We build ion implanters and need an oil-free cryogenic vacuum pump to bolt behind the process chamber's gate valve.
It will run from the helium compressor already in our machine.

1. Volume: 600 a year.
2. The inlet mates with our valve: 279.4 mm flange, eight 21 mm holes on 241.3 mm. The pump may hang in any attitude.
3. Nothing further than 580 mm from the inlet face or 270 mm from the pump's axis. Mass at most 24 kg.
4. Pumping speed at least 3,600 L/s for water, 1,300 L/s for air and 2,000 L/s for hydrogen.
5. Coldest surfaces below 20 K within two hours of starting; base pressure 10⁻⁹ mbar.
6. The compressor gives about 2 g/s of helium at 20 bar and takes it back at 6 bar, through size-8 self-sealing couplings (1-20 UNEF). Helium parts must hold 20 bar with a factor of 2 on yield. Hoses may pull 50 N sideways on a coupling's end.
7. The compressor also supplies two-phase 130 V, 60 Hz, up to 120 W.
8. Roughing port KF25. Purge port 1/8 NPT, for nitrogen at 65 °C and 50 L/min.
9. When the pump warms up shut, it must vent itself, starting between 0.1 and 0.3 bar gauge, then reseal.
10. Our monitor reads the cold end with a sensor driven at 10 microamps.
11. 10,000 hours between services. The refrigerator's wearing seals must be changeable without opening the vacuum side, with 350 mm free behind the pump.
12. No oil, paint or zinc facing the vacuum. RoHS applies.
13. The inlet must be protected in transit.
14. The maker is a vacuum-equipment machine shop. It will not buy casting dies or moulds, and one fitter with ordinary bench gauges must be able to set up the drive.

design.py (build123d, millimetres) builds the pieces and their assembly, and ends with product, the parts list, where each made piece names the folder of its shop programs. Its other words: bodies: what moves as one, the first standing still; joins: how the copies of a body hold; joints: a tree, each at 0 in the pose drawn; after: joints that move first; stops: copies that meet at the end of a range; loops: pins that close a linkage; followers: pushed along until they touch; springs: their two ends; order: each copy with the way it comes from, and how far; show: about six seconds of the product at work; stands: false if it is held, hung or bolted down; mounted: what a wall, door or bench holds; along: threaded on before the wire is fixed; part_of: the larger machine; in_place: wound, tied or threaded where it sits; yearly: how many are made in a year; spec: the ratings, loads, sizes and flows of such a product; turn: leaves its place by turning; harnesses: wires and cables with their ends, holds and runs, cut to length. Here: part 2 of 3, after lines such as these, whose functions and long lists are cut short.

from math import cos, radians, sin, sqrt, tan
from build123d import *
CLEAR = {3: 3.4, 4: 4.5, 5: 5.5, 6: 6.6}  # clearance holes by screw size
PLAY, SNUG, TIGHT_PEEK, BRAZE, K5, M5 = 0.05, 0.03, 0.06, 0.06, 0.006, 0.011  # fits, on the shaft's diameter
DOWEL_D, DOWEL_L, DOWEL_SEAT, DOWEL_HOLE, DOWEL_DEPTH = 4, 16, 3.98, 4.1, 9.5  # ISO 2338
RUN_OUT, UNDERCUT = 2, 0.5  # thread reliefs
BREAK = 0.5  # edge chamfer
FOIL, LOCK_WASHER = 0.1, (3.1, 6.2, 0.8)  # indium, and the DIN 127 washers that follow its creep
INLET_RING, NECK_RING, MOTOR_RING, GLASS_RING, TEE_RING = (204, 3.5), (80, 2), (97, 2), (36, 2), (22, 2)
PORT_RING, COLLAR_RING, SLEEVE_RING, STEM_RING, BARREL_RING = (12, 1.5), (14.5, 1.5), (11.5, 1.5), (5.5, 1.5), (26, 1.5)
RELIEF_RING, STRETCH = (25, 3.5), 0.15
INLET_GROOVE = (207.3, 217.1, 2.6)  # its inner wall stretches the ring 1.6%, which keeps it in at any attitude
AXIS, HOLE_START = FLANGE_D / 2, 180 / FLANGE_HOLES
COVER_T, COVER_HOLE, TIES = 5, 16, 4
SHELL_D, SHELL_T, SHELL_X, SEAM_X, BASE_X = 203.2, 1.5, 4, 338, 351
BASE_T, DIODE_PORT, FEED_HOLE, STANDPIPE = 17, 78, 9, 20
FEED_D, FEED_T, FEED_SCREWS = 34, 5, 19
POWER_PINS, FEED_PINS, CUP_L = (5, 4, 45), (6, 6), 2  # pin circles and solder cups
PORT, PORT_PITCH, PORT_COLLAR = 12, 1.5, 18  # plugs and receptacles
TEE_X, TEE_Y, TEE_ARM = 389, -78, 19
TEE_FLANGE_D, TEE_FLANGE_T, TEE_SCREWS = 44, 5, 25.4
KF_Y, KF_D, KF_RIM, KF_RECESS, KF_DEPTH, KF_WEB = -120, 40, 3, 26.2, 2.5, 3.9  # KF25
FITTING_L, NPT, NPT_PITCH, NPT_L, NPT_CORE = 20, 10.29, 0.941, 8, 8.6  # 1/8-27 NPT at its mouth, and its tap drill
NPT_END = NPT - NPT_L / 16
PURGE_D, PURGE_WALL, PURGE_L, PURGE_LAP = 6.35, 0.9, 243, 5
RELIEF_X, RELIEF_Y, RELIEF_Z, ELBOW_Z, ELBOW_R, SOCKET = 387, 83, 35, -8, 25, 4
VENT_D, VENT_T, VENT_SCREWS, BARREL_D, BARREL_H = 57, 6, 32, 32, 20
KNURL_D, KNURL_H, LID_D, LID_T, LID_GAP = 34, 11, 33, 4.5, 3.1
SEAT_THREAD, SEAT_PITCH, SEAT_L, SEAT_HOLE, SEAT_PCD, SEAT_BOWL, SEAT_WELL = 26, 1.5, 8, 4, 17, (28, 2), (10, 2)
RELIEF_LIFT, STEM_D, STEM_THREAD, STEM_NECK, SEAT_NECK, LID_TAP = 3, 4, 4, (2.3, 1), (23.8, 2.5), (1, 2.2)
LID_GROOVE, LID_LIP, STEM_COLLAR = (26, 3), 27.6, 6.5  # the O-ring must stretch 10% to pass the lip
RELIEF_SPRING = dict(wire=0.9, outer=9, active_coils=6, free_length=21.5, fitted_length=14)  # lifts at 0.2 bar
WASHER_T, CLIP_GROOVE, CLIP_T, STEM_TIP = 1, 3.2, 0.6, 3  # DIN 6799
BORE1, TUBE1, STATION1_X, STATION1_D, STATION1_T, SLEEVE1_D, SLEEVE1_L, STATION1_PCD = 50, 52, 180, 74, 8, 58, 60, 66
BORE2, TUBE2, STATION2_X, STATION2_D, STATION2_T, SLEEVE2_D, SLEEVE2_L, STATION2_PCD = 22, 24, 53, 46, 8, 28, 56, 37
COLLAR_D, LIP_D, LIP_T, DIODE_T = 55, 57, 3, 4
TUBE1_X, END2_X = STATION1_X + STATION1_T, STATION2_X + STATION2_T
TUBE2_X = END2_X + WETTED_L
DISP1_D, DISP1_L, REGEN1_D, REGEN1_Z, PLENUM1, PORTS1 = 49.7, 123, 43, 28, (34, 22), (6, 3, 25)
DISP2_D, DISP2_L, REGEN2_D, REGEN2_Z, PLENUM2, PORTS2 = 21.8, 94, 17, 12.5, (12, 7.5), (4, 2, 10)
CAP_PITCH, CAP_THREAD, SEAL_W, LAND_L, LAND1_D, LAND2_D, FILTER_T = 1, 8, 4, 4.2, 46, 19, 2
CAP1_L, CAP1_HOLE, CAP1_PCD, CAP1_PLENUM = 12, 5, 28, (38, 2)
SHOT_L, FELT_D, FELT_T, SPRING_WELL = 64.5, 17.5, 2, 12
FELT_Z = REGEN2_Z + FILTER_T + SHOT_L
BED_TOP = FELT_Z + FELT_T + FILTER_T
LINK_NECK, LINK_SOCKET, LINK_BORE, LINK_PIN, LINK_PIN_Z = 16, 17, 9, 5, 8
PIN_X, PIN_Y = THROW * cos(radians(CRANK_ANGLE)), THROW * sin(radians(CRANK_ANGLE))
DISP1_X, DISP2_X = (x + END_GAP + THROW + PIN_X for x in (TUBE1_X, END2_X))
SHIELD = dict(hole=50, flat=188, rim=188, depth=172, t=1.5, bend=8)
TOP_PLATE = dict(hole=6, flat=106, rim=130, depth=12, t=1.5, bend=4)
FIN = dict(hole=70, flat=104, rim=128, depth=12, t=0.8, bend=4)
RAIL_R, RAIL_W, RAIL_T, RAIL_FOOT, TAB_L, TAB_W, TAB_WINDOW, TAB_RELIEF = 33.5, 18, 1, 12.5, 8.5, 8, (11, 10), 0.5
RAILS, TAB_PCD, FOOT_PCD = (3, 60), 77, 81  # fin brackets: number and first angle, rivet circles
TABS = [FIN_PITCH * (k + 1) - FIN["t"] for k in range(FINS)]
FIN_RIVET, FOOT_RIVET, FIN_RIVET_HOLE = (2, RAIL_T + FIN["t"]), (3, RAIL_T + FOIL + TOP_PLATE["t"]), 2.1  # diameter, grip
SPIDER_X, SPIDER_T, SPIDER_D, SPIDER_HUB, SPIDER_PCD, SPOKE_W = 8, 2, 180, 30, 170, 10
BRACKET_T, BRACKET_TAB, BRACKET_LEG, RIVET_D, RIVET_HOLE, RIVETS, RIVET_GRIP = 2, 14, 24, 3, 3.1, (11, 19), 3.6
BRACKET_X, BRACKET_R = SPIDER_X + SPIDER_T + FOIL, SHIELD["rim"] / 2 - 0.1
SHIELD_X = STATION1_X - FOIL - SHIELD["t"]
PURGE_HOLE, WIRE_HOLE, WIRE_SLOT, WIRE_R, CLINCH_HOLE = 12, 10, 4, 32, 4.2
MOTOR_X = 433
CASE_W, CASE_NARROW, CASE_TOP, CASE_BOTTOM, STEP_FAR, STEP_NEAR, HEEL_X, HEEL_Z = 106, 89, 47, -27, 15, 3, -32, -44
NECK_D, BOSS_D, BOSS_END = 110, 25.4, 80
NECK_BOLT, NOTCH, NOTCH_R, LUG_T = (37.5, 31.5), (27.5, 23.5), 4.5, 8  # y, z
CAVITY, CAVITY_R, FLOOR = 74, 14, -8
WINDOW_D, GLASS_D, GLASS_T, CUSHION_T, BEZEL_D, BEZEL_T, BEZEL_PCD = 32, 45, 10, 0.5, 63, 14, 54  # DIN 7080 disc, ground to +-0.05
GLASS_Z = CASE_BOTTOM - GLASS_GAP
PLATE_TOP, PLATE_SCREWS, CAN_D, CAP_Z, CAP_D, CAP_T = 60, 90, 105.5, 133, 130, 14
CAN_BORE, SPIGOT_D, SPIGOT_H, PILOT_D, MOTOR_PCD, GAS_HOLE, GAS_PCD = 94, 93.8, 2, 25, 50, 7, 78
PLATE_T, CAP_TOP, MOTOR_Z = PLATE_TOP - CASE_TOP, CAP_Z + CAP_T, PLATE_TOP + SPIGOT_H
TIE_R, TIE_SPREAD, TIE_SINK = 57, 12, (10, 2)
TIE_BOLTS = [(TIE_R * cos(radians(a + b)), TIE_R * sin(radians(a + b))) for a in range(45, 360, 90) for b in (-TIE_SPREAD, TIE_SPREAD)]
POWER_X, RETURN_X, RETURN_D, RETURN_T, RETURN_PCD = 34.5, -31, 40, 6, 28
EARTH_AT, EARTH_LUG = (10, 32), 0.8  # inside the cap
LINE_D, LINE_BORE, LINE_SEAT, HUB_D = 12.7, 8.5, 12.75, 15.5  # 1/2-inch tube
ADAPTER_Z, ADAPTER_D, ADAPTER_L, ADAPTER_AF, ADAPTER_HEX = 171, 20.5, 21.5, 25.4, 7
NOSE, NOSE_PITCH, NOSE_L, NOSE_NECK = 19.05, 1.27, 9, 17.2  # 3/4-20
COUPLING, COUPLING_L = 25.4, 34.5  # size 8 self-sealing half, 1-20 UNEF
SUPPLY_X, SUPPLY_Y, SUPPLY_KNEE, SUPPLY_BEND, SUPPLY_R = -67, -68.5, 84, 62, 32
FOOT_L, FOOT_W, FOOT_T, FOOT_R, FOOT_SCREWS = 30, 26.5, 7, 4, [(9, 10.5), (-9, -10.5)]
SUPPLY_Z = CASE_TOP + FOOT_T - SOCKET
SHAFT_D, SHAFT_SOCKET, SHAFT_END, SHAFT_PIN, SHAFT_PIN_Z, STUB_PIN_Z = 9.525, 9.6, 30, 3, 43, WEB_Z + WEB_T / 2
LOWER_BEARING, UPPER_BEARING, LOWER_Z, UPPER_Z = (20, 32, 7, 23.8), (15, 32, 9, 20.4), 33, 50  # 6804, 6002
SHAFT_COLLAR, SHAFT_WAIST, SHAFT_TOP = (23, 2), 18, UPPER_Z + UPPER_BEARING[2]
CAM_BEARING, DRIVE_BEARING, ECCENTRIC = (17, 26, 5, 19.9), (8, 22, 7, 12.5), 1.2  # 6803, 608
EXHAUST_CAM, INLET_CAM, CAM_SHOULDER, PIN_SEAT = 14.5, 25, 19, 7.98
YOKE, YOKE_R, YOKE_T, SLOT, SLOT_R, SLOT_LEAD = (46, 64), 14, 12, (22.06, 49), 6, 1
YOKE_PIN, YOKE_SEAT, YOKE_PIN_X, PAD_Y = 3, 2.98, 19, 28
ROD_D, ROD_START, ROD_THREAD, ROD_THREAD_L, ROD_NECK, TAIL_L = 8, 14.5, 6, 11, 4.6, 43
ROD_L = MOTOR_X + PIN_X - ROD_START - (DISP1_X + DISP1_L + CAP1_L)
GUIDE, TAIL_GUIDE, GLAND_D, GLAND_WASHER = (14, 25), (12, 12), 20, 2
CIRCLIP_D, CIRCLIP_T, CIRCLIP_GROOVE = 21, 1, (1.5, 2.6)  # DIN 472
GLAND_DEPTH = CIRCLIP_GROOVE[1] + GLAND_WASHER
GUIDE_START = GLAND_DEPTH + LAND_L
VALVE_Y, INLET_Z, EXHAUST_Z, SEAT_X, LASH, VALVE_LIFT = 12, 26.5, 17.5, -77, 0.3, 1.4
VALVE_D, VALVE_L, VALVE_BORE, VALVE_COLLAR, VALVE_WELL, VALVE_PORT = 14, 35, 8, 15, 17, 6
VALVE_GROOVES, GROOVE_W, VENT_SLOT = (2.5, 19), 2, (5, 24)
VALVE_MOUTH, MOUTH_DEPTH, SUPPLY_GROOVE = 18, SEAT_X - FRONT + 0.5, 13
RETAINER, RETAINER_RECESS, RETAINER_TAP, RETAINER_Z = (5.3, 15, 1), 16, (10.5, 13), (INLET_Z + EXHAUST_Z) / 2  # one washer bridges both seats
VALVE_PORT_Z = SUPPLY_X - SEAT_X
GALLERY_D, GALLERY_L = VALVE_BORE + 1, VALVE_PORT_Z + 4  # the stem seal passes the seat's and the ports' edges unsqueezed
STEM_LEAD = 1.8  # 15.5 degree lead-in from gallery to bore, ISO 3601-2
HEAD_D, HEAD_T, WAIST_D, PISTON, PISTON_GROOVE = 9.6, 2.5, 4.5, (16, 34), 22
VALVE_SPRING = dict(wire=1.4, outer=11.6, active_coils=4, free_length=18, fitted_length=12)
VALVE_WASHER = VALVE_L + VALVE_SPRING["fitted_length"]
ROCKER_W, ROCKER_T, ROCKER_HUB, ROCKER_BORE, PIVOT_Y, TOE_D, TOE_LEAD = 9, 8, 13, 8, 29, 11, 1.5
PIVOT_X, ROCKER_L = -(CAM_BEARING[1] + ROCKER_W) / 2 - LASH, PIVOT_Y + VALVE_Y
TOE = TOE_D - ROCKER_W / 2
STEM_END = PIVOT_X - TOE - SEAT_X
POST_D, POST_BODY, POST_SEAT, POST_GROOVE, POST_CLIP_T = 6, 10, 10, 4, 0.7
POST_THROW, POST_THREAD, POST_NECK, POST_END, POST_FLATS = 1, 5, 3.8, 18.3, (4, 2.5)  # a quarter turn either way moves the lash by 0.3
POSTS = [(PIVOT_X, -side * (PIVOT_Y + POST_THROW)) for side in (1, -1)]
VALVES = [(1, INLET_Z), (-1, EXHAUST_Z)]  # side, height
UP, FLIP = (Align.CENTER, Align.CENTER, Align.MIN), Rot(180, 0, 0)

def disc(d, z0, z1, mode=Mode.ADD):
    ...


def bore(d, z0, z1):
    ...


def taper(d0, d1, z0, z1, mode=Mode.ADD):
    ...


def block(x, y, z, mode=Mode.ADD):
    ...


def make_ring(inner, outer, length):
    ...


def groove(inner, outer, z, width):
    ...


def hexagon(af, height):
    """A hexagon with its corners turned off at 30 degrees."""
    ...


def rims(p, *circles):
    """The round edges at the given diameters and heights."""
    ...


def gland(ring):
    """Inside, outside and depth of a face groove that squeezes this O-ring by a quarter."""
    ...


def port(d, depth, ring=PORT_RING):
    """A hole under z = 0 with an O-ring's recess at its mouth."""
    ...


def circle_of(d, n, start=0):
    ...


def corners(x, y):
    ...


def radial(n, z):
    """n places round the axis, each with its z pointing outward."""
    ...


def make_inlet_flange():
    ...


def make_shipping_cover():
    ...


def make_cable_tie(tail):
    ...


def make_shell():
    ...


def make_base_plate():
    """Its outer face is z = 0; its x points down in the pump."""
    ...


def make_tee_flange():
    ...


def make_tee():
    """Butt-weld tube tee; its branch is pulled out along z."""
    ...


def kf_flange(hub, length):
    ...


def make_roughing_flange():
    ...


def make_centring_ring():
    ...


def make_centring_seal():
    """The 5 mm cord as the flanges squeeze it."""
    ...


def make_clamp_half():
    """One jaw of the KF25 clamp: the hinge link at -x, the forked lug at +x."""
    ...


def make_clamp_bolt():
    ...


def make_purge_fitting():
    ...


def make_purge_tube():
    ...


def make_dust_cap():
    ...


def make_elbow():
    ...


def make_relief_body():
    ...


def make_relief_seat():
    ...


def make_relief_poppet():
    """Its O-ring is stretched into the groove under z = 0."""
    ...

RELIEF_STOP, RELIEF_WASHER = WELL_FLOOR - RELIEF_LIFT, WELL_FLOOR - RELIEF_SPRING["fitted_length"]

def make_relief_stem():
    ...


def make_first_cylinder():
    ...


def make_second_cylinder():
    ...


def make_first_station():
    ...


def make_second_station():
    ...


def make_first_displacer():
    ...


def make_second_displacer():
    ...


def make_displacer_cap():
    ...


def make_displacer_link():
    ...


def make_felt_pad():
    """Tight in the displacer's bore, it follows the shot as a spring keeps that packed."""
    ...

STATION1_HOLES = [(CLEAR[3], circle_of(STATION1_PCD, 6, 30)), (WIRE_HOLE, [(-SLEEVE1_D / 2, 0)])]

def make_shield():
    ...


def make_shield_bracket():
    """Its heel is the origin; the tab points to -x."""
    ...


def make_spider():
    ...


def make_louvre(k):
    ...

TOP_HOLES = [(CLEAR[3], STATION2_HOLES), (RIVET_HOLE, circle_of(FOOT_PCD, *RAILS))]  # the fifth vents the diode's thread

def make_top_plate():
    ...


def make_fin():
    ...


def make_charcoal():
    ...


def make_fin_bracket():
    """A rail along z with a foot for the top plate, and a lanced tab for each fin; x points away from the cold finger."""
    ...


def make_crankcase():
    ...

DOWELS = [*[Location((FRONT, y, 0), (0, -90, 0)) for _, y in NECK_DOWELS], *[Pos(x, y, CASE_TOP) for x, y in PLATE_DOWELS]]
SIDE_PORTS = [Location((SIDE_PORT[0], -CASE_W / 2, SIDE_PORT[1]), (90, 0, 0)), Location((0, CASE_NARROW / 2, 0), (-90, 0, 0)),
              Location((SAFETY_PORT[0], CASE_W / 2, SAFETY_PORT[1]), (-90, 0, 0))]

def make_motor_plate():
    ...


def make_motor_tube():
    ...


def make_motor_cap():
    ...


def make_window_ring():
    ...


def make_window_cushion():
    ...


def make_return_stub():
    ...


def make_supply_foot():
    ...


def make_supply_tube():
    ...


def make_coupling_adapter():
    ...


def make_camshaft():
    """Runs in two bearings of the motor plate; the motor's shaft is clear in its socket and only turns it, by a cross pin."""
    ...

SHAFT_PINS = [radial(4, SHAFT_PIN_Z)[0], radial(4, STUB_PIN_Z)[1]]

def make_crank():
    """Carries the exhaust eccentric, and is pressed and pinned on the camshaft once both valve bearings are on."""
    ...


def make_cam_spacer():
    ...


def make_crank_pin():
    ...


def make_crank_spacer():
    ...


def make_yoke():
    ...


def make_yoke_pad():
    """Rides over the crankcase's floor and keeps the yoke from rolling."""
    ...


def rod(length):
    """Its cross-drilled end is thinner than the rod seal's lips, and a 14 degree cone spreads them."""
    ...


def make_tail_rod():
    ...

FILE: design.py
def make_drive_rod():
    with BuildPart() as p:
        add(rod(ROD_L))
        disc(ROD_THREAD, ROD_L, ROD_L + ROD_THREAD_L)
        groove(ROD_NECK, ROD_D, ROD_L, RUN_OUT)
        chamfer(rims(p, (ROD_THREAD, ROD_L + ROD_THREAD_L)), 0.7)
    return p.part


def guide(seat, length):
    with BuildPart() as p:
        add(make_ring(ROD_D, seat - PLAY, length))
        chamfer(rims(p, (seat - PLAY, length)), BREAK)
    return p.part


def make_rod_guide():
    return guide(*GUIDE)


def make_tail_guide():
    return guide(*TAIL_GUIDE)


def valve_sleeve():
    """Slips into its well, and is clamped on the well's shoulder by the retainer."""
    with BuildPart() as p:
        disc(VALVE_WELL - PLAY, 0, VALVE_COLLAR)
        disc(VALVE_D - PLAY, 0, VALVE_L)
        chamfer(rims(p, (VALVE_D - PLAY, VALVE_L)), BREAK)
        groove(COLLAR_RING[0] + STRETCH, VALVE_WELL, VALVE_GROOVES[0], GROOVE_W)
        bore(VALVE_BORE, 0, VALVE_L)
    return p.part


def make_inlet_seat():
    """However it is turned, gas comes in round its groove."""
    with BuildPart() as p:
        add(valve_sleeve())
        groove(SLEEVE_RING[0] + STRETCH, VALVE_WELL, VALVE_GROOVES[1], GROOVE_W)
        bore(GALLERY_D, 0, GALLERY_L)
        taper(GALLERY_D, VALVE_BORE, GALLERY_L, GALLERY_L + STEM_LEAD, Mode.SUBTRACT)
        groove(SUPPLY_GROOVE, VALVE_WELL, VALVE_PORT_Z - VALVE_PORT / 2, VALVE_PORT)
        with Locations(radial(1, VALVE_PORT_Z)):
            bore(VALVE_PORT - 1, -VALVE_D, VALVE_D)
    return p.part


def make_exhaust_seat():
    with BuildPart() as p:
        add(valve_sleeve())
        block((-VALVE_D, VALVE_D), (-VENT_SLOT[0] / 2, VENT_SLOT[0] / 2), (VALVE_L - VENT_SLOT[1], VALVE_L), Mode.SUBTRACT)
    return p.part


def make_valve_poppet():
    """The piston balances the supply pressure under the head to about half of the spring's force."""
    with BuildPart() as p:
        disc(HEAD_D, -HEAD_T, 0)
        disc(WAIST_D, 0, PISTON[0])
        disc(VALVE_BORE - PLAY, *PISTON)
        disc(STEM_D, 0, STEM_END)
        chamfer(rims(p, (VALVE_BORE - PLAY, PISTON[1]), (STEM_D, STEM_END)), 0.3)
        groove(STEM_RING[0] + STRETCH, VALVE_BORE, PISTON_GROOVE, GROOVE_W)
        groove(CLIP_GROOVE, VALVE_BORE, VALVE_WASHER + WASHER_T - PLAY, CLIP_T + PLAY)
    return p.part


def rocker_outline():
    with BuildSketch() as s:
        Circle(ROCKER_HUB / 2)
        Rectangle(ROCKER_W, ROCKER_L, align=(Align.CENTER, Align.MIN))
        with Locations((TOE_D / 2 - TOE, ROCKER_L)):
            Circle(TOE_D / 2)
        fillet(s.vertices().filter_by_position(Axis.Y, 2, ROCKER_L - 2), 5)
    return s.sketch


def make_rocker():
    with BuildPart() as p:
        with BuildSketch():
            add(rocker_outline())
            Circle(ROCKER_BORE / 2, mode=Mode.SUBTRACT)
        extrude(amount=ROCKER_T / 2, both=True)
        with Locations([Location((-TOE, ROCKER_L, side * ROCKER_T / 2), (0, 45, 0)) for side in (1, -1)]):  # leads the toe past the stem
            Box(TOE_LEAD * sqrt(2), TOE_D, TOE_LEAD * sqrt(2), mode=Mode.SUBTRACT)
    return p.part


POST_CLIP = -ROCKER_T / 2 - 0.1 - POST_CLIP_T


def make_rocker_post(level):
    """An eccentric: turned by its flats above the motor plate to set the lash, then clamped by its nut. z = 0 is the middle of its rocker."""
    top = CASE_TOP - level
    with BuildPart() as p:
        disc(POST_D - SNUG, POST_CLIP - 1.5, top)
        groove(POST_GROOVE, POST_BODY, POST_CLIP, POST_CLIP_T + PLAY)
        with Locations((0, POST_THROW, top)):
            disc(POST_BODY, ROCKER_T / 2 + 0.1 - top, 0)
            disc(POST_D - SNUG, 0, POST_SEAT)
            disc(POST_THREAD, 0, POST_END)
            groove(POST_NECK, POST_BODY, POST_SEAT, RUN_OUT)
        chamfer(rims(p, (POST_D - SNUG, POST_CLIP - 1.5), (POST_THREAD, top + POST_END)), 0.4)
        with Locations((0, POST_THROW, top + POST_END)), PolarLocations(POST_FLATS[0] / 2, 2):
            block((0, POST_D), (-POST_D, POST_D), (-POST_FLATS[1], 0), Mode.SUBTRACT)
    return p.part


def make_spring(wire, outer, fitted_length, **_):
    return make_ring(outer - 2 * wire, outer, fitted_length)


# Bought parts

def make_motor():
    with BuildPart() as p:
        disc(PILOT_D - PLAY, -2, 0)
        disc(58, 0, 4)
        disc(88, 4, 52)
        disc(44, 52, 62)
        bore(SHAFT_D + PLAY, -2, 30)
        with Locations(circle_of(MOTOR_PCD, 4, 45)):
            bore(5, 0, 12)
    return p.part


def make_motor_shaft():
    """Ordered with a cross hole for the camshaft's pin."""
    with BuildPart() as p:
        disc(SHAFT_D - 0.02, SHAFT_END - MOTOR_Z, 30)
        with Locations(radial(1, SHAFT_PIN_Z - MOTOR_Z)):
            bore(SHAFT_PIN, -SHAFT_D, SHAFT_D)
    return p.part


def make_coupling():
    with BuildPart() as p:
        add(hexagon(ADAPTER_AF, 6.5))
        with Locations((0, 0, 6.5)):
            add(hexagon(28.6, 5))
        disc(COUPLING, 11, COUPLING_L)
        bore(21, COUPLING_L - 2, COUPLING_L)
        chamfer(rims(p, (COUPLING, COUPLING_L)), 0.8)
        groove(17, 21, COUPLING_L - 3, 1)
        bore(15, COUPLING_L - 9, COUPLING_L)
        bore(NOSE, 0, NOSE_L)
        with Locations(Location((0, 0, NOSE_L), (180, 0, 0))):
            port(LINE_BORE, 12)
    return p.part


def make_receptacle():
    with BuildPart() as p:
        add(hexagon(17, 2.5))
        disc(PORT_COLLAR, 0, 1)
        disc(14, 2.5, 4)
        disc(11.5, 4, 16)
        groove(10.5, 12, 10, 1.2)
        with PolarLocations(5, 1, -20):
            block((0, 1.5), (-0.7, 0.7), (8, 16))
        bore(10, 7, 16)
        disc(PORT, -BASE_T, 0)
        with Locations(circle_of(*POWER_PINS)):
            disc(1, -BASE_T - CUP_L, 13)
    return p.part


def make_feedthrough():
    """Flanged, so it goes on without twisting the leads; the motor's plug doesn't fit its larger shell."""
    with BuildPart() as p:
        disc(FEED_D, 0, FEED_T)
        disc(15, 0, 20)
        bore(13, 11, 20)
        with Locations(circle_of(*FEED_PINS)):
            disc(1, -CUP_L, 17)
        with GridLocations(FEED_SCREWS, FEED_SCREWS, 2, 2):
            bore(CLEAR[4], 0, FEED_T)
    return p.part


def make_plug():
    with BuildPart() as p:
        add(hexagon(17, 8))
        disc(PORT_COLLAR, 0, 1)
        disc(PORT, -8, 0)
    return p.part


def make_helium_relief():
    with BuildPart() as p:
        disc(20, 0, 3)
        with Locations((0, 0, 3)):
            add(hexagon(17, 6))
        disc(16, 9, 17)
        disc(PORT, -9, 0)
        bore(5, -9, 0)
        bore(5, 11, 17)
    return p.part


def make_screw(d, length):
    head, key = {3: (5.5, 2.5), 4: (7, 3), 5: (8.5, 4), 6: (10, 5)}[d]
    with BuildPart() as p:
        disc(head, 0, d)
        disc(d, -length, 0)
        chamfer(rims(p, (head, d), (d, -length)), d / 10)
        with BuildSketch(Plane.XY.offset(d)):
            RegularPolygon(key / 2, 6, major_radius=False)
        extrude(amount=-0.55 * d, mode=Mode.SUBTRACT)
    return p.part


def make_button_screw():
    with BuildPart() as p:
        disc(9.5, 0, 2.75)
        fillet(rims(p, (9.5, 2.75)), 2.3)
        disc(5, -10, 0)
        with BuildSketch(Plane.XY.offset(2.75)):
            RegularPolygon(1.5, 6, major_radius=False)
        extrude(amount=-1.6, mode=Mode.SUBTRACT)
    return p.part


def make_neck_bolt():
    with BuildPart() as p:
        add(hexagon(10, 4))
        disc(6, -16, 0)
    return p.part


def make_lock_nut():
    with BuildPart() as p:
        add(hexagon(8, 2.5))
        bore(POST_THREAD, 0, 2.5)
    return p.part


def make_clinch_nut():
    with BuildPart() as p:
        disc(6.3, 0, 1.5)
        disc(CLINCH_HOLE, -0.9, 0)
        bore(3, -0.9, 1.5)
    return p.part


def make_clip(inner, outer, t):
    with BuildPart() as p:
        add(make_ring(inner, outer, t))
        block((0, outer), (-0.4 * inner, 0.4 * inner), (0, t), Mode.SUBTRACT)
    return p.part


def make_circlip():
    with BuildPart() as p:
        with BuildSketch():
            Circle(CIRCLIP_D / 2)
            Circle(CIRCLIP_D / 2 - 2, mode=Mode.SUBTRACT)
            with PolarLocations(CIRCLIP_D / 2 - 2.2, 2, -35, 140):
                Circle(2)
                Circle(1, mode=Mode.SUBTRACT)
            Rectangle(CIRCLIP_D, 5, align=(Align.MIN, Align.CENTER), mode=Mode.SUBTRACT)
        extrude(amount=CIRCLIP_T)
    return p.part


def make_split_ring(inner, outer, length):
    """A spring pin or lock washer, as fitted."""
    with BuildPart() as p:
        add(make_ring(inner, outer, length))
        block((0, outer), (-0.2, 0.2), (0, length), Mode.SUBTRACT)
    return p.part


def make_rivet(d, grip):
    with BuildPart() as p:
        disc(1.75 * d, -grip - 0.6 * d, 0.6 * d)
        fillet(p.edges().filter_by(GeomType.CIRCLE), 0.55 * d)
        groove(d, 2 * d, -grip, grip)
    return p.part


def make_foil(inner, outer, holes=()):
    with BuildPart() as p:
        add(make_ring(inner, outer, FOIL))
        for d, places in holes:
            with Locations(places):
                bore(d, 0, FOIL)
    return p.part


def make_lip_seal(inner, outer, width):
    lip, spread = (outer - inner) / 7, (outer - inner) / 14
    with BuildPart() as p:
        add(make_ring(inner - spread, outer + spread, width))
        groove(inner + 2 * lip, outer - 2 * lip, 1.2, width)
    return p.part


def make_o_ring(ring, stretched_on=0):
    return Torus((max(ring[0], stretched_on - STRETCH) + ring[1]) / 2, ring[1] / 2)


def make_inner_ring(d, outer, width, race):
    return make_ring(d, race, width)


def make_outer_ring(d, outer, width, race):
    return make_ring(race + 0.1, outer, width)


# Places

def back(x, y=0, z=0):
    """A piece's z points toward the drive."""
    return Location((x, y, AXIS + z), (0, 90, 0))


def front(x, y=0, z=0):
    """A piece's z points toward the inlet."""
    return Location((x, y, AXIS + z), (0, -90, 0))


def head(x=0, y=0, z=0):
    return Pos(MOTOR_X + x, y, AXIS + z)


def relief(z):
    return Pos(RELIEF_X, RELIEF_Y, AXIS + RELIEF_Z + z)


def sunk(ring):
    """From a face to the middle of the O-ring that is squeezed under it."""
    return Pos(0, 0, -gland(ring)[2] / 2)


def at(place):
    return list(place.position)


LID_Z = BARREL_H + KNURL_H + LID_GAP
KF = Location((TEE_X, KF_Y, AXIS), (90, 0, 0))
SEATS = [back(MOTOR_X + SEAT_X, side * VALVE_Y, z) for side, z in VALVES]
PIVOTS = [head(PIVOT_X, -side * PIVOT_Y, z) * Rot(90 - 90 * side, 0, 0) for side, z in VALVES]
CAMS = [head(0, ECCENTRIC, INLET_CAM), head(0, -ECCENTRIC, EXHAUST_CAM)]
ROLLER = head(PIN_X, PIN_Y, -DRIVE_BEARING[2] / 2)
LINES = [head(SUPPLY_X, SUPPLY_Y, ADAPTER_Z) * Rot(0, 0, 30), head(RETURN_X, 0, ADAPTER_Z) * Rot(0, 0, 30)]
PLUGS = [head() * SIDE_PORTS[0], head() * SIDE_PORTS[1], back(MOTOR_X + BOSS_END)]
HELIUM_RELIEF, POWER, FEEDTHROUGH = head() * SIDE_PORTS[2], head(POWER_X, 0, CAP_TOP) * Rot(0, 0, 30), back(BASE_X, 0, -DIODE_PORT)
POWER_CUPS, FEED_CUPS = POWER * Pos(0, 0, -BASE_T - CUP_L), FEEDTHROUGH * Pos(0, 0, -CUP_L)
EARTH = head(*EARTH_AT, CAP_Z - SPIGOT_H) * FLIP
SEALED = [*PLUGS, HELIUM_RELIEF, POWER, FEEDTHROUGH, head(SUPPLY_X, VALVE_Y, CASE_TOP), head(RETURN_X, 0, CAP_TOP),
          *[line * Pos(0, 0, ADAPTER_L + NOSE_L) * FLIP for line in LINES]]
WASHERS = [*[seat * Pos(0, 0, VALVE_WASHER) for seat in SEATS], relief(LID_Z + RELIEF_WASHER) * FLIP]
BRACKETS = [back(BRACKET_X) * Rot(0, 0, a) * Pos(BRACKET_R, 0) for a in range(0, 360, 90)]
ARRAY = back(STATION2_X - FOIL)
TIERS = [ARRAY * Pos(0, 0, z + FIN["t"]) for z in TABS]
RAIL_ANGLES = range(RAILS[1], 360, 360 // RAILS[0])
COLD_SCREWS = [*[front(SHIELD_X) * Pos(*p) for p in circle_of(STATION1_PCD, 6, 30)],
               *[front(STATION2_X - FOIL - TOP_PLATE["t"]) * Pos(*p) for p in circle_of(STATION2_PCD, 4, 45)]]
SPIDER_SCREWS = [front(SPIDER_X) * Pos(*p) for p in circle_of(SPIDER_PCD, 4)]
DIODE_SCREW = back(END2_X + DIODE_T, 0, -STATION2_PCD / 2)
STRAPS = [Pos(0, 0, AXIS) * Rot(HOLE_START + 360 * k / TIES, 0, 0) for k in range(TIES)]

if __name__ == "__main__":
    assembly = Compound(children=[
        back(0) * make_inlet_flange(),  # Inlet flange-1
        back(SHELL_X) * make_shell(),  # Shell-1
        back(BASE_X) * make_base_plate(),  # Base plate-1
        back(INLET_GROOVE[2] / 2) * make_o_ring(INLET_RING, INLET_GROOVE[0]),  # Inlet seal-1
        back(-COVER_T) * make_shipping_cover(),  # Shipping cover-1
        *[STRAPS[k] * make_cable_tie(90) for k in (0, 2, 3)],  # Cable tie
        STRAPS[1] * make_cable_tie(45),  # Short cable tie-1
        back(BASE_X, TEE_Y) * make_tee_flange(),  # Tee flange-1
        back(BASE_X, TEE_Y) * sunk(TEE_RING) * make_o_ring(TEE_RING),  # Tee seal-1

        *[back(BASE_X + TEE_FLANGE_T, TEE_Y + y, z) * make_screw(4, 12) for y, z in corners(TEE_SCREWS / 2, TEE_SCREWS / 2)],  # Tee screw
        Location((TEE_X, TEE_Y, AXIS), (90, 0, 0)) * make_tee(),  # Tee-1
        KF * FLIP * Pos(0, 0, KF_WEB / 2) * make_roughing_flange(),  # Roughing flange-1
        KF * make_centring_ring(),  # Centring ring-1
        KF * make_centring_seal(),  # Centring seal-1
        KF * Pos(0, 0, KF_WEB / 2) * kf_flange(28, 5.1),  # Blank flange-1
        *[place * make_clamp_half() for place in (KF, KF * FLIP)],  # Clamp half
        KF * Location((35.5, 0, 0), (-90, 0, 0)) * make_clamp_bolt(),  # Clamp bolt-1
        back(TEE_X + TEE_ARM, TEE_Y) * make_purge_fitting(),  # Purge fitting-1
        front(TEE_X + TEE_ARM + PURGE_LAP, TEE_Y) * make_purge_tube(),  # Purge tube-1
        back(TEE_X + TEE_ARM + FITTING_L, TEE_Y) * make_dust_cap(),  # Dust cap-1
        relief(ELBOW_Z - RELIEF_Z) * make_elbow(),  # Elbow-1
        relief(0) * make_relief_body(),  # Relief body-1
        relief(BARREL_H) * sunk(BARREL_RING) * make_o_ring(BARREL_RING),  # Relief body seal-1
        relief(BARREL_H) * make_relief_seat(),  # Relief seat-1
        relief(LID_Z) * make_relief_poppet(),  # Relief poppet-1
        relief(LID_Z) * make_relief_stem(),  # Relief stem-1
        relief(LID_Z - LID_GAP / 2) * make_o_ring(RELIEF_RING, LID_GROOVE[0]),  # Relief seal-1
        relief(LID_Z + RELIEF_WASHER) * make_spring(**RELIEF_SPRING),  # Relief spring-1
        back(TUBE1_X) * make_first_cylinder(),  # First cylinder-1
        back(TUBE2_X) * make_second_cylinder(),  # Second cylinder-1
        back(STATION1_X) * make_first_station(),  # First station-1
        back(STATION2_X) * make_second_station(),  # Second station-1
        back(END2_X, 0, -STATION2_PCD / 2) * make_ring(3.2, 8, DIODE_T),  # Diode-1
        DIODE_SCREW * Pos(0, 0, LOCK_WASHER[2]) * make_screw(3, 12),  # Diode screw-1
        FEEDTHROUGH * make_feedthrough(),  # Diode feedthrough-1
        *[FEEDTHROUGH * Pos(x, y, FEED_T) * make_screw(4, 12) for x, y in corners(FEED_SCREWS / 2, FEED_SCREWS / 2)],  # Feedthrough screw
        front(STATION1_X) * make_foil(SHIELD["hole"], STATION1_D, STATION1_HOLES),  # First foil-1
        ARRAY * make_foil(TOP_PLATE["hole"], STATION2_D, TOP_HOLES[:1]),  # Second foil-1
        *[front(BRACKET_X) * Pos(*p) * make_foil(CLEAR[3], SPOKE_W) for p in circle_of(SPIDER_PCD, 4)],  # Bracket foil
        front(SHIELD_X) * make_shield(),  # Shield-1
        *[place * make_shield_bracket() for place in BRACKETS],  # Shield bracket
        *[place * Location((-BRACKET_T, 0, z), (0, -90, 0)) * make_rivet(RIVET_D, RIVET_GRIP) for place in BRACKETS for z in RIVETS],  # Rivet
        *[back(BRACKET_X + BRACKET_T) * Pos(*p) * make_clinch_nut() for p in circle_of(SPIDER_PCD, 4)],  # Clinch nut
        back(SPIDER_X) * make_spider(),  # Spider-1
        back(SPIDER_X + SPIDER_T + FIN["t"]) * make_louvre(0),  # Louvre A-1
        back(SPIDER_X + SPIDER_T + FIN["t"]) * make_louvre(1),  # Louvre B-1
        back(SPIDER_X + SPIDER_T + FIN["t"]) * make_louvre(2),  # Louvre C-1
        back(SPIDER_X + SPIDER_T + FIN["t"]) * make_louvre(3),  # Louvre D-1
        back(SPIDER_X + SPIDER_T + FIN["t"]) * make_louvre(4),  # Louvre E-1
        ARRAY * make_top_plate(),  # Top plate-1
        *[ARRAY * Rot(0, 0, a) * Pos(RAIL_R, 0) * make_fin_bracket() for a in RAIL_ANGLES],  # Fin bracket
        *[ARRAY * Pos(*p) * make_foil(CLEAR[3], SPOKE_W) for p in circle_of(FOOT_PCD, *RAILS)],  # Foot foil
        *[ARRAY * Pos(*p, FOIL + RAIL_T) * make_rivet(*FOOT_RIVET) for p in circle_of(FOOT_PCD, *RAILS)],  # Foot rivet
        *[place * Pos(*p) * make_rivet(*FIN_RIVET) for place in TIERS for p in circle_of(TAB_PCD, *RAILS)],  # Fin rivet
        *[place * make_fin() for place in TIERS],  # Fin
        *[place * make_charcoal() for place in TIERS],  # Charcoal
        *[place * Pos(0, 0, LOCK_WASHER[2]) * make_screw(3, 10) for place in COLD_SCREWS],  # Array screw
        *[place * Pos(0, 0, LOCK_WASHER[2]) * make_screw(3, 8) for place in SPIDER_SCREWS],  # Spider screw
        *[place * make_split_ring(*LOCK_WASHER) for place in (*COLD_SCREWS, *SPIDER_SCREWS, DIODE_SCREW)],  # Lock washer
        back(DISP1_X) * make_first_displacer(),  # First displacer-1
        back(DISP1_X + REGEN1_Z) * make_ring(0, REGEN1_D, DISP1_L - CAP_THREAD - REGEN1_Z),  # Gauze regenerator-1
        back(DISP1_X + DISP1_L) * make_displacer_cap(),  # Displacer cap-1
        back(DISP1_X + DISP1_L) * make_lip_seal(LAND1_D, BORE1, SEAL_W),  # First seal-1
        back(DISP2_X) * make_second_displacer(),  # Second displacer-1
        *[back(DISP2_X + z) * make_ring(0, REGEN2_D, FILTER_T) for z in (REGEN2_Z, BED_TOP - FILTER_T)],  # Filter disc
        back(DISP2_X + REGEN2_Z + FILTER_T) * make_ring(0, REGEN2_D, SHOT_L),  # Shot regenerator-1
        back(DISP2_X + FELT_Z) * make_felt_pad(),  # Felt pad-1
        back(DISP2_X + BED_TOP) * make_spring(**VALVE_SPRING),  # Bed spring-1
        back(DISP2_X + DISP2_L) * make_displacer_link(),  # Displacer link-1
        back(DISP2_X + DISP2_L) * make_lip_seal(LAND2_D, BORE2, SEAL_W),  # Second seal-1
        Pos(DISP1_X + LINK_PIN_Z, 0, AXIS - 22.5) * make_split_ring(3, LINK_PIN, 45),  # Link pin-1
        head() * make_crankcase(),  # Crankcase-1
        *[head() * place * Pos(0, 0, -DOWEL_L / 2) * make_ring(0, DOWEL_D, DOWEL_L) for place in DOWELS],  # Dowel
        front(BASE_X) * sunk(NECK_RING) * make_o_ring(NECK_RING),  # Neck seal-1
        *[back(BASE_X + LUG_T, y, z) * make_neck_bolt() for y, z in corners(*NECK_BOLT)],  # Neck bolt
        back(BASE_X + GUIDE_START) * make_rod_guide(),  # Rod guide-1
        front(BASE_X + GUIDE_START) * make_lip_seal(ROD_D, GUIDE[0], SEAL_W),  # Rod seal-1
        front(BASE_X + GLAND_DEPTH) * make_ring(10.5, GLAND_D, GLAND_WASHER),  # Backup washer-1
        front(BASE_X + CIRCLIP_GROOVE[1]) * make_circlip(),  # Gland clip-1
        back(MOTOR_X + CAVITY / 2) * make_tail_guide(),  # Tail guide-1
        head(PIN_X) * make_yoke(),  # Yoke-1
        *[head(PIN_X, y, -YOKE_T / 2) * make_yoke_pad() for y in (PAD_Y, -PAD_Y)],  # Yoke pad
        *[head(PIN_X + x, 0, -YOKE_T / 2) * make_ring(0, YOKE_PIN, YOKE_T) for x in (-YOKE_PIN_X, YOKE_PIN_X)],  # Yoke pin
        front(MOTOR_X + PIN_X - ROD_START) * make_drive_rod(),  # Drive rod-1
        back(MOTOR_X + PIN_X + ROD_START) * make_tail_rod(),  # Tail rod-1
        head() * make_camshaft(),  # Camshaft-1
        head(z=LOWER_Z) * make_inner_ring(*LOWER_BEARING),  # Lower bearing inner-1
        head(z=LOWER_Z) * make_outer_ring(*LOWER_BEARING),  # Lower bearing outer-1
        head(z=UPPER_Z) * make_inner_ring(*UPPER_BEARING),  # Upper bearing inner-1
        head(z=UPPER_Z) * make_outer_ring(*UPPER_BEARING),  # Upper bearing outer-1
        head() * make_crank(),  # Crank-1
        head(z=EXHAUST_CAM + CAM_BEARING[2]) * make_cam_spacer(),  # Cam spacer-1
        head(PIN_X, PIN_Y) * make_crank_pin(),  # Crank pin-1
        head(PIN_X, PIN_Y, DRIVE_BEARING[2] / 2) * make_crank_spacer(),  # Crank spacer-1
        *[head() * place * Pos(0, 0, -SHAFT_WAIST / 2) * make_split_ring(1.8, SHAFT_PIN, SHAFT_WAIST) for place in SHAFT_PINS],  # Shaft pin
        ROLLER * make_inner_ring(*DRIVE_BEARING),  # Drive bearing inner-1
        ROLLER * make_outer_ring(*DRIVE_BEARING),  # Drive bearing outer-1
        *[place * make_inner_ring(*CAM_BEARING) for place in CAMS],  # Valve bearing inner
        *[place * make_outer_ring(*CAM_BEARING) for place in CAMS],  # Valve bearing outer
        head(PIVOT_X, -PIVOT_Y, INLET_Z) * Rot(0, 0, 180) * make_rocker_post(INLET_Z),  # Inlet post-1
        head(PIVOT_X, PIVOT_Y, EXHAUST_Z) * make_rocker_post(EXHAUST_Z),  # Exhaust post-1
        *[head(PIVOT_X, -side * PIVOT_Y, z + POST_CLIP) * make_clip(POST_GROOVE, 9, POST_CLIP_T) for side, z in VALVES],  # Post clip
        *[place * make_rocker() for place in PIVOTS],  # Rocker
        *[place * Pos(0, 0, -3) * make_ring(POST_D, ROCKER_BORE, 6) for place in PIVOTS],  # Rocker bush
        *[head(x, y, PLATE_TOP) * make_lock_nut() for x, y in POSTS],  # Lock nut
        SEATS[0] * make_inlet_seat(),  # Inlet seat-1
        SEATS[1] * make_exhaust_seat(),  # Exhaust seat-1
        front(MOTOR_X + SEAT_X, 0, RETAINER_Z) * make_ring(*RETAINER),  # Retainer washer-1
        front(MOTOR_X + SEAT_X - RETAINER[2], 0, RETAINER_Z) * make_button_screw(),  # Retainer screw-1
        *[place * Pos(0, 0, VALVE_GROOVES[0] + GROOVE_W / 2) * make_o_ring(COLLAR_RING) for place in SEATS],  # Seat seal
        SEATS[0] * Pos(0, 0, VALVE_GROOVES[1] + GROOVE_W / 2) * make_o_ring(SLEEVE_RING),  # Sleeve seal-1
        *[place * make_valve_poppet() for place in SEATS],  # Valve poppet
        SEATS[0] * Pos(0, 0, PISTON_GROOVE + GROOVE_W / 2) * make_o_ring(STEM_RING),  # Stem seal-1
        *[place * Pos(0, 0, VALVE_L) * make_spring(**VALVE_SPRING) for place in SEATS],  # Valve spring
        *[place * make_ring(4.3, 12, WASHER_T) for place in WASHERS],  # Stem washer
        *[place * Pos(0, 0, WASHER_T) * make_clip(CLIP_GROOVE, 7, CLIP_T) for place in WASHERS],  # Stem clip
        head(z=CASE_TOP) * make_motor_plate(),  # Motor plate-1
        *[head(x, y, PLATE_TOP) * make_screw(6, 25) for x, y in corners(PLATE_SCREWS / 2, PLATE_SCREWS / 2)],  # Plate screw
        head(z=MOTOR_Z) * make_motor(),  # Motor-1
        head(z=MOTOR_Z) * make_motor_shaft(),  # Motor shaft-1
        *[head(x, y, CASE_TOP) * FLIP * make_screw(5, 25) for x, y in circle_of(MOTOR_PCD, 4, 45)],  # Motor screw
        head(z=PLATE_TOP) * make_motor_tube(),  # Motor tube-1
        head(z=CAP_Z) * make_motor_cap(),  # Motor cap-1
        *[place * sunk(MOTOR_RING) * make_o_ring(MOTOR_RING) for place in (head(z=CASE_TOP), head(z=PLATE_TOP), head(z=CAP_Z) * FLIP)],  # Housing seal
        *[head(x, y, CAP_TOP - TIE_SINK[1]) * make_screw(5, 95) for x, y in TIE_BOLTS],  # Tie bolt
        POWER * make_receptacle(),  # Power receptacle-1
        EARTH * Pos(0, 0, EARTH_LUG) * make_screw(4, 8),  # Earth screw-1
        head(RETURN_X, 0, CAP_TOP) * make_return_stub(),  # Return stub-1
        *[head(RETURN_X + x, y, CAP_TOP + RETURN_T) * make_screw(4, 12) for x, y in circle_of(RETURN_PCD, 3, 90)],  # Return screw
        head(SUPPLY_X, VALVE_Y, CASE_TOP) * make_supply_foot(),  # Supply foot-1
        *[head(SUPPLY_X + x, VALVE_Y + y, CASE_TOP + FOOT_T) * make_screw(4, 14) for x, y in FOOT_SCREWS],  # Foot screw
        head(SUPPLY_X, VALVE_Y, SUPPLY_Z) * make_supply_tube(),  # Supply tube-1
        *[place * make_coupling_adapter() for place in LINES],  # Coupling adapter
        *[place * Pos(0, 0, ADAPTER_L) * make_coupling() for place in LINES],  # Helium coupling
        *[place * make_plug() for place in PLUGS],  # Plug
        HELIUM_RELIEF * make_helium_relief(),  # Helium relief valve-1
        *[place * sunk(PORT_RING) * make_o_ring(PORT_RING) for place in SEALED],  # Port seal
        head(z=GLASS_Z) * FLIP * sunk(GLASS_RING) * make_o_ring(GLASS_RING),  # Window seal-1
        head(z=GLASS_Z) * FLIP * make_ring(0, GLASS_D, GLASS_T),  # Sight glass-1
        head(z=GLASS_Z - GLASS_T) * FLIP * make_window_cushion(),  # Window cushion-1
        head(z=CASE_BOTTOM) * FLIP * make_window_ring(),  # Window ring-1
        *[head(x, y, CASE_BOTTOM - BEZEL_T) * FLIP * make_screw(4, 20) for x, y in circle_of(BEZEL_PCD, 6, 30)],  # Window screw
    ])


def made(material, finish, *names, **more):
    return {name: {"folder": name.lower().replace(" ", "_"), "material": material, "finish": finish, **more} for name in names}


def bought(name, material, finish, grams=None, **more):
    return {"bought": name, "material": material, "finish": finish, **({"grams": grams} if grams else {}), **more}


def standard(name, finish="stainless"):
    return bought(name, "stainless steel 304", finish)


def spring_steel(name, **more):
    return bought(name, "stainless spring steel 301", "stainless", **more)


def o_ring(ring, finish="black rubber"):
    return bought("ORING {}x{}".format(*ring), "rubber FKM", finish)


def thread(male, d, pitch, z0, z1, place=(0, 0)):
    return {"male": male, "d": d, "pitch": pitch, "from": [*place, z0], "to": [*place, z1]}


def post_thread(level):
    return thread(True, POST_THREAD, 0.8, CASE_TOP - level + POST_SEAT + RUN_OUT, CASE_TOP - level + POST_END, (0, POST_THROW))


def copies(name, last, first=1):
    return [f"{name}-{k}" for k in range(first, last + 1)]


def rings(bearing, k=1):
    return [f"{bearing} inner-{k}", f"{bearing} outer-{k}"]


def put(way, travel, *steps):
    """One step for each copy, or list of copies, all from the same side."""
    return [{"put": [step] if isinstance(step, str) else step, "from": way, "travel": travel} for step in steps]


def group(name, first, *steps):
    return {"group": name, "steps": [{"put": [first]}, *steps]}


def pins(cups, circle):
    return {str(k + 1): at(cups * Pos(*p)) for k, p in enumerate(circle_of(*circle))}


def outward(angle, length):
    return [0, length * cos(radians(angle)), length * sin(radians(angle))]


STEEL, HARD_STEEL, CHROMOLY = "stainless steel 304L", "stainless steel 17-4PH", "alloy steel 42CrMo4"  # the last two from heat-treated bar
ALU, COPPER, GREEN = "aluminium 6061-T6", "copper OFHC", "#68704f paint"
AFT, FORE, FAR, NEAR, ABOVE, BELOW = [1, 0, 0], [-1, 0, 0], [0, 1, 0], [0, -1, 0], [0, 0, 1], [0, 0, -1]
SIDES = [(1, "inlet", 1), (2, "exhaust", -1)]
WARM_END = at(back(BASE_X - 10, 0, 15))

product = {
    "name": "In-line 8-inch cryopump",
    "yearly": 600,
    "pieces": {
        **made(STEEL, "polished stainless", "Inlet flange", "Shell", "Base plate", "Tee flange", "Roughing flange", "Purge tube", "Elbow"),
        **made(STEEL, "stainless", "First cylinder", "Second cylinder", "Return stub", "Supply foot", "Supply tube"),
        **made(STEEL, "stainless", "Purge fitting", threads=[thread(False, NPT_END, NPT_PITCH, FITTING_L, FITTING_L - NPT_L)]),
        **made(STEEL, "stainless", "Coupling adapter", threads=[thread(True, NOSE, NOSE_PITCH, ADAPTER_L, ADAPTER_L + NOSE_L)]),
        **made(STEEL, "stainless", "Relief body", threads=[thread(False, SEAT_THREAD, SEAT_PITCH, BARREL_H, BARREL_H - SEAT_L - 2)]),
        **made(STEEL, "stainless", "Relief seat", threads=[thread(True, SEAT_THREAD, SEAT_PITCH, 0, -SEAT_L)]),
        **made(STEEL, "stainless", "Relief poppet", threads=[thread(False, 3, 0.5, -STEM_THREAD, 1)]),
        **made("phosphor bronze", "bronze", "Relief stem", threads=[thread(True, 3, 0.5, -STEM_THREAD, 0)]),
        **made("stainless steel 304", "stainless", "Relief spring", "Valve spring"),
        **made("stainless steel 304", "stainless", "Bed spring", folder="valve_spring"),
        **made("felt", "white felt", "Felt pad"),
        **made("aluminium 5052-H32", "aluminium", "Shipping cover"),
        **made(COPPER, "copper", "First station", "Second station"),
        **made(COPPER, "nickel", "Shield", inside="black"),
        **made(COPPER, "nickel", "Shield bracket", "Spider", *[f"Louvre {k}" for k in "ABCDE"], "Top plate", "Fin", "Fin bracket"),
        **made("phenolic laminate", "#a5532a plastic", "First displacer", threads=[thread(False, REGEN1_D + CAP_PITCH, CAP_PITCH, DISP1_L, DISP1_L - CAP_THREAD - 2)]),
        **made("phenolic laminate", "#a5532a plastic", "Second displacer", threads=[thread(False, REGEN2_D + CAP_PITCH, CAP_PITCH, DISP2_L, DISP2_L - CAP_THREAD - 2)]),
        **made("phenolic laminate", "#a5532a plastic", "Displacer link", threads=[thread(True, REGEN2_D + CAP_PITCH, CAP_PITCH, 0, -CAP_THREAD)]),
        **made(ALU, "aluminium", "Displacer cap", threads=[thread(True, REGEN1_D + CAP_PITCH, CAP_PITCH, 0, -CAP_THREAD), thread(False, ROD_THREAD, 1, CAP1_L, CAP1_PLENUM[1] - CAP_THREAD)]),
        **made(ALU, GREEN, "Crankcase", "Motor plate", "Motor tube", "Motor cap"),
        **made(ALU, "aluminium", "Window ring"),
        **made("vulcanised fibre", "dark red", "Window cushion"),
        **made(HARD_STEEL, "stainless", "Drive rod", threads=[thread(True, ROD_THREAD, 1, ROD_L, ROD_L + ROD_THREAD_L)]),
        **made(HARD_STEEL, "stainless", "Tail rod", "Valve poppet", "Crank pin", "Crank spacer", "Cam spacer"),
        **made(HARD_STEEL, "stainless", "Inlet post", threads=[post_thread(INLET_Z)]),
        **made(HARD_STEEL, "stainless", "Exhaust post", threads=[post_thread(EXHAUST_Z)]),
        **made(CHROMOLY, "blackened steel", "Camshaft", "Crank", "Yoke", "Rocker"),
        **made("PEEK", "#b8a888 plastic", "Rod guide", "Tail guide", "Yoke pad", "Inlet seat", "Exhaust seat"),
        "Motor": bought("synchronous motor 88 x 62, two-phase, 130 V 100 W, 72 rpm, 2.8 N m", "steel", "black paint", 1900,
                        threads=[thread(False, 5, 0.8, 0, 12, place) for place in circle_of(MOTOR_PCD, 4, 45)]),
        "Motor shaft": bought("synchronous motor 88 x 62, two-phase, 130 V 100 W, 72 rpm, 2.8 N m", "steel", "steel", 35),
        "Power receptacle": bought("hermetic bayonet receptacle, shell 8, 4 pins, 250 V 5 A, M12x1.5", STEEL, "stainless", 22, threads=[thread(True, PORT, PORT_PITCH, 0, -BASE_T)]),
        "Diode feedthrough": bought("hermetic instrument feedthrough, shell 10, 6 pins, on a 34 mm four-hole flange", STEEL, "stainless", 42),
        "Diode": bought("silicon diode temperature sensor, 8 mm bobbin, 10 uA", "copper", "gold", 1),
        "Helium coupling": bought("self-sealing helium coupling, size 8 male half, 1-20 UNEF", "steel", "zinc steel", 85, threads=[thread(False, NOSE, NOSE_PITCH, 0, NOSE_L)]),
        "Helium relief valve": bought("helium relief valve 24 bar, M12x1.5", STEEL, "stainless", 35, threads=[thread(True, PORT, PORT_PITCH, 0, -9)]),
        "Plug": bought("hexagon O-ring plug M12x1.5", "steel", GREEN, 22, threads=[thread(True, PORT, PORT_PITCH, 0, -8)]),
        "Sight glass": bought("sight glass disc DIN 7080 45 x 10, thickness +-0.05, toughened, 40 bar", "glass", "clear", 36),
        "Tee": bought("butt-weld tube tee 3/4 in", STEEL, "polished stainless", 32),
        "Centring ring": bought("centering ring KF25, stainless with FKM O-ring", "stainless steel 304", "stainless", 7.6),
        "Centring seal": bought("centering ring KF25, stainless with FKM O-ring", "rubber FKM", "black rubber", 3.8),
        "Blank flange": bought("KF blank flange KF25, stainless", "stainless steel 304", "stainless", 42),
        "Clamp half": bought("hinged swing clamp NW25 with wing nut", "aluminium", "aluminium", 26),
        "Clamp bolt": bought("hinged swing clamp NW25 with wing nut", "zinc steel", "zinc steel", 14),
        "Dust cap": bought("vinyl dust cap 3/4 in", "rubber", "black plastic", 2),
        "Cable tie": bought("cable tie 3.6 x 140, nylon, 180 N", "pa66", "black plastic", 0.7, flexible=True),
        "Short cable tie": bought("cable tie 3.6 x 100, nylon, 180 N", "pa66", "black plastic", 0.5, flexible=True),
        "Charcoal": bought("activated charcoal granules on epoxy resin", "charcoal", "matt black", 10),
        "First foil": bought("indium foil gasket 74 x 50 x 0.1", "indium", "tin"),
        "Second foil": bought("indium foil gasket 46 x 6 x 0.1", "indium", "tin"),
        **dict.fromkeys(("Bracket foil", "Foot foil"), bought("indium foil washer 10 x 3.4 x 0.1", "indium", "tin")),
        "Gauze regenerator": bought("phosphor bronze gauze discs 43 mm, 200 mesh, porous stack", "phosphor bronze", "bronze", 380),
        "Shot regenerator": bought("bismuth shot 0.25 mm, porous fill", "bismuth", "dark grey", 86),
        "Filter disc": bought("porous sintered bronze filter disc 17 x 2", "sintered bronze", "bronze", 2.5),
        "First seal": bought("spring-energised PTFE piston seal 46 x 50 x 4", "PTFE", "white plastic", flexible=True),
        "Second seal": bought("spring-energised PTFE piston seal 19 x 22 x 4", "PTFE", "white plastic", flexible=True),
        "Rod seal": bought("spring-energised PTFE rod seal 8 x 14 x 4", "PTFE", "white plastic", flexible=True),
        "Rocker bush": bought("wrapped composite bush 6 x 8 x 6", "bronze", "bronze"),
        "Drive bearing inner": {"bought": "BEARING 608"}, "Drive bearing outer": {"bought": "BEARING 608"},

        "Valve bearing inner": {"bought": "BEARING 6803"}, "Valve bearing outer": {"bought": "BEARING 6803"},
        "Lower bearing inner": {"bought": "BEARING 6804"}, "Lower bearing outer": {"bought": "BEARING 6804"},
        "Upper bearing inner": {"bought": "BEARING 6002"}, "Upper bearing outer": {"bought": "BEARING 6002"},
        "Inlet seal": o_ring(INLET_RING), "Neck seal": o_ring(NECK_RING), "Housing seal": o_ring(MOTOR_RING), "Window seal": o_ring(GLASS_RING),
        "Tee seal": o_ring(TEE_RING), "Port seal": o_ring(PORT_RING), "Seat seal": o_ring(COLLAR_RING), "Sleeve seal": o_ring(SLEEVE_RING),
        "Stem seal": o_ring(STEM_RING), "Relief body seal": o_ring(BARREL_RING), "Relief seal": o_ring(RELIEF_RING, "#7a4a42 rubber"),
        # Green screws and plugs have only their heads painted, after the leak test
        "Tie bolt": standard("ISO4762 M5x95", GREEN), "Plate screw": standard("ISO4762 M6x25", GREEN), "Motor screw": standard("ISO4762 M5x25"),
        "Tee screw": standard("ISO4762 M4x12"), "Return screw": standard("ISO4762 M4x12"), "Foot screw": standard("ISO4762 M4x14"),
        "Window screw": standard("ISO4762 M4x20"), "Array screw": standard("ISO4762 M3x10"), "Neck bolt": standard("ISO4017 M6x16", GREEN),
        "Diode screw": standard("ISO4762 M3x12"), "Spider screw": standard("ISO4762 M3x8"),  # M3 screws in copper take 0.6 N m
        "Clinch nut": standard("CLINCH M3"), "Earth screw": standard("ISO4762 M4x8"), "Feedthrough screw": standard("ISO4762 M4x12"),
        "Retainer washer": standard("large washer ISO7093 M5, 15 x 1"), "Retainer screw": standard("ISO7380 M5x10"),  # 0.8 N m: 400 N on each seat
        "Lock nut": standard("ISO4035 M5"), "Dowel": standard("ISO2338 4x16"), "Gland clip": spring_steel("bore circlip DIN 472 20 x 1, stainless", flexible=True),
        "Shaft pin": spring_steel("spring pin ISO 8752 3 x 18, stainless"), "Lock washer": spring_steel("lock washer DIN 127 B M3, stainless"),
        "Link pin": spring_steel("spring pin ISO 8752 5 x 45, stainless"), "Yoke pin": standard("ISO2338 3x12"), "Stem washer": standard("large washer ISO7093 M4, 12 x 1"),
        "Backup washer": standard("ISO7089 M10"), "Stem clip": standard("DIN6799 3.2"), "Post clip": standard("DIN6799 4"),
        **{name: bought(f"RIVET {d}x{grip:g}", "copper", "nickel") for name, (d, grip) in (
            ("Rivet", (RIVET_D, RIVET_GRIP)), ("Fin rivet", FIN_RIVET), ("Foot rivet", FOOT_RIVET))},
    },
    "bodies": {
        "frame": ["Base plate-1"],
        "crank": ["Motor shaft-1", "Camshaft-1", "Crank-1", "Cam spacer-1", "Crank pin-1", "Crank spacer-1", *copies("Shaft pin", 2),
                  "Lower bearing inner-1", "Upper bearing inner-1", "Drive bearing inner-1", *copies("Valve bearing inner", 2)],
        "roller": ["Drive bearing outer-1"],
        # The second displacer floats a tenth on the link pin
        "displacers": ["Yoke-1", *copies("Yoke pad", 2), *copies("Yoke pin", 2), "Drive rod-1", "Tail rod-1", "Displacer cap-1", "First displacer-1",
                       "Gauze regenerator-1", "First seal-1", "Link pin-1", "Displacer link-1", "Second displacer-1", "Second seal-1",
                       "Shot regenerator-1", *copies("Filter disc", 2), "Felt pad-1", "Bed spring-1"],
        **{f"{v} cam": [f"Valve bearing outer-{k}"] for k, v, _ in SIDES},
        **{f"{v} rocker": [f"Rocker-{k}", f"Rocker bush-{k}"] for k, v, _ in SIDES},
        "inlet valve": ["Valve poppet-1", "Stem washer-1", "Stem clip-1", "Stem seal-1"],
        "exhaust valve": ["Valve poppet-2", "Stem washer-2", "Stem clip-2"],
        "relief": ["Relief poppet-1", "Relief stem-1", "Relief seal-1", "Stem washer-3", "Stem clip-3"],
    },
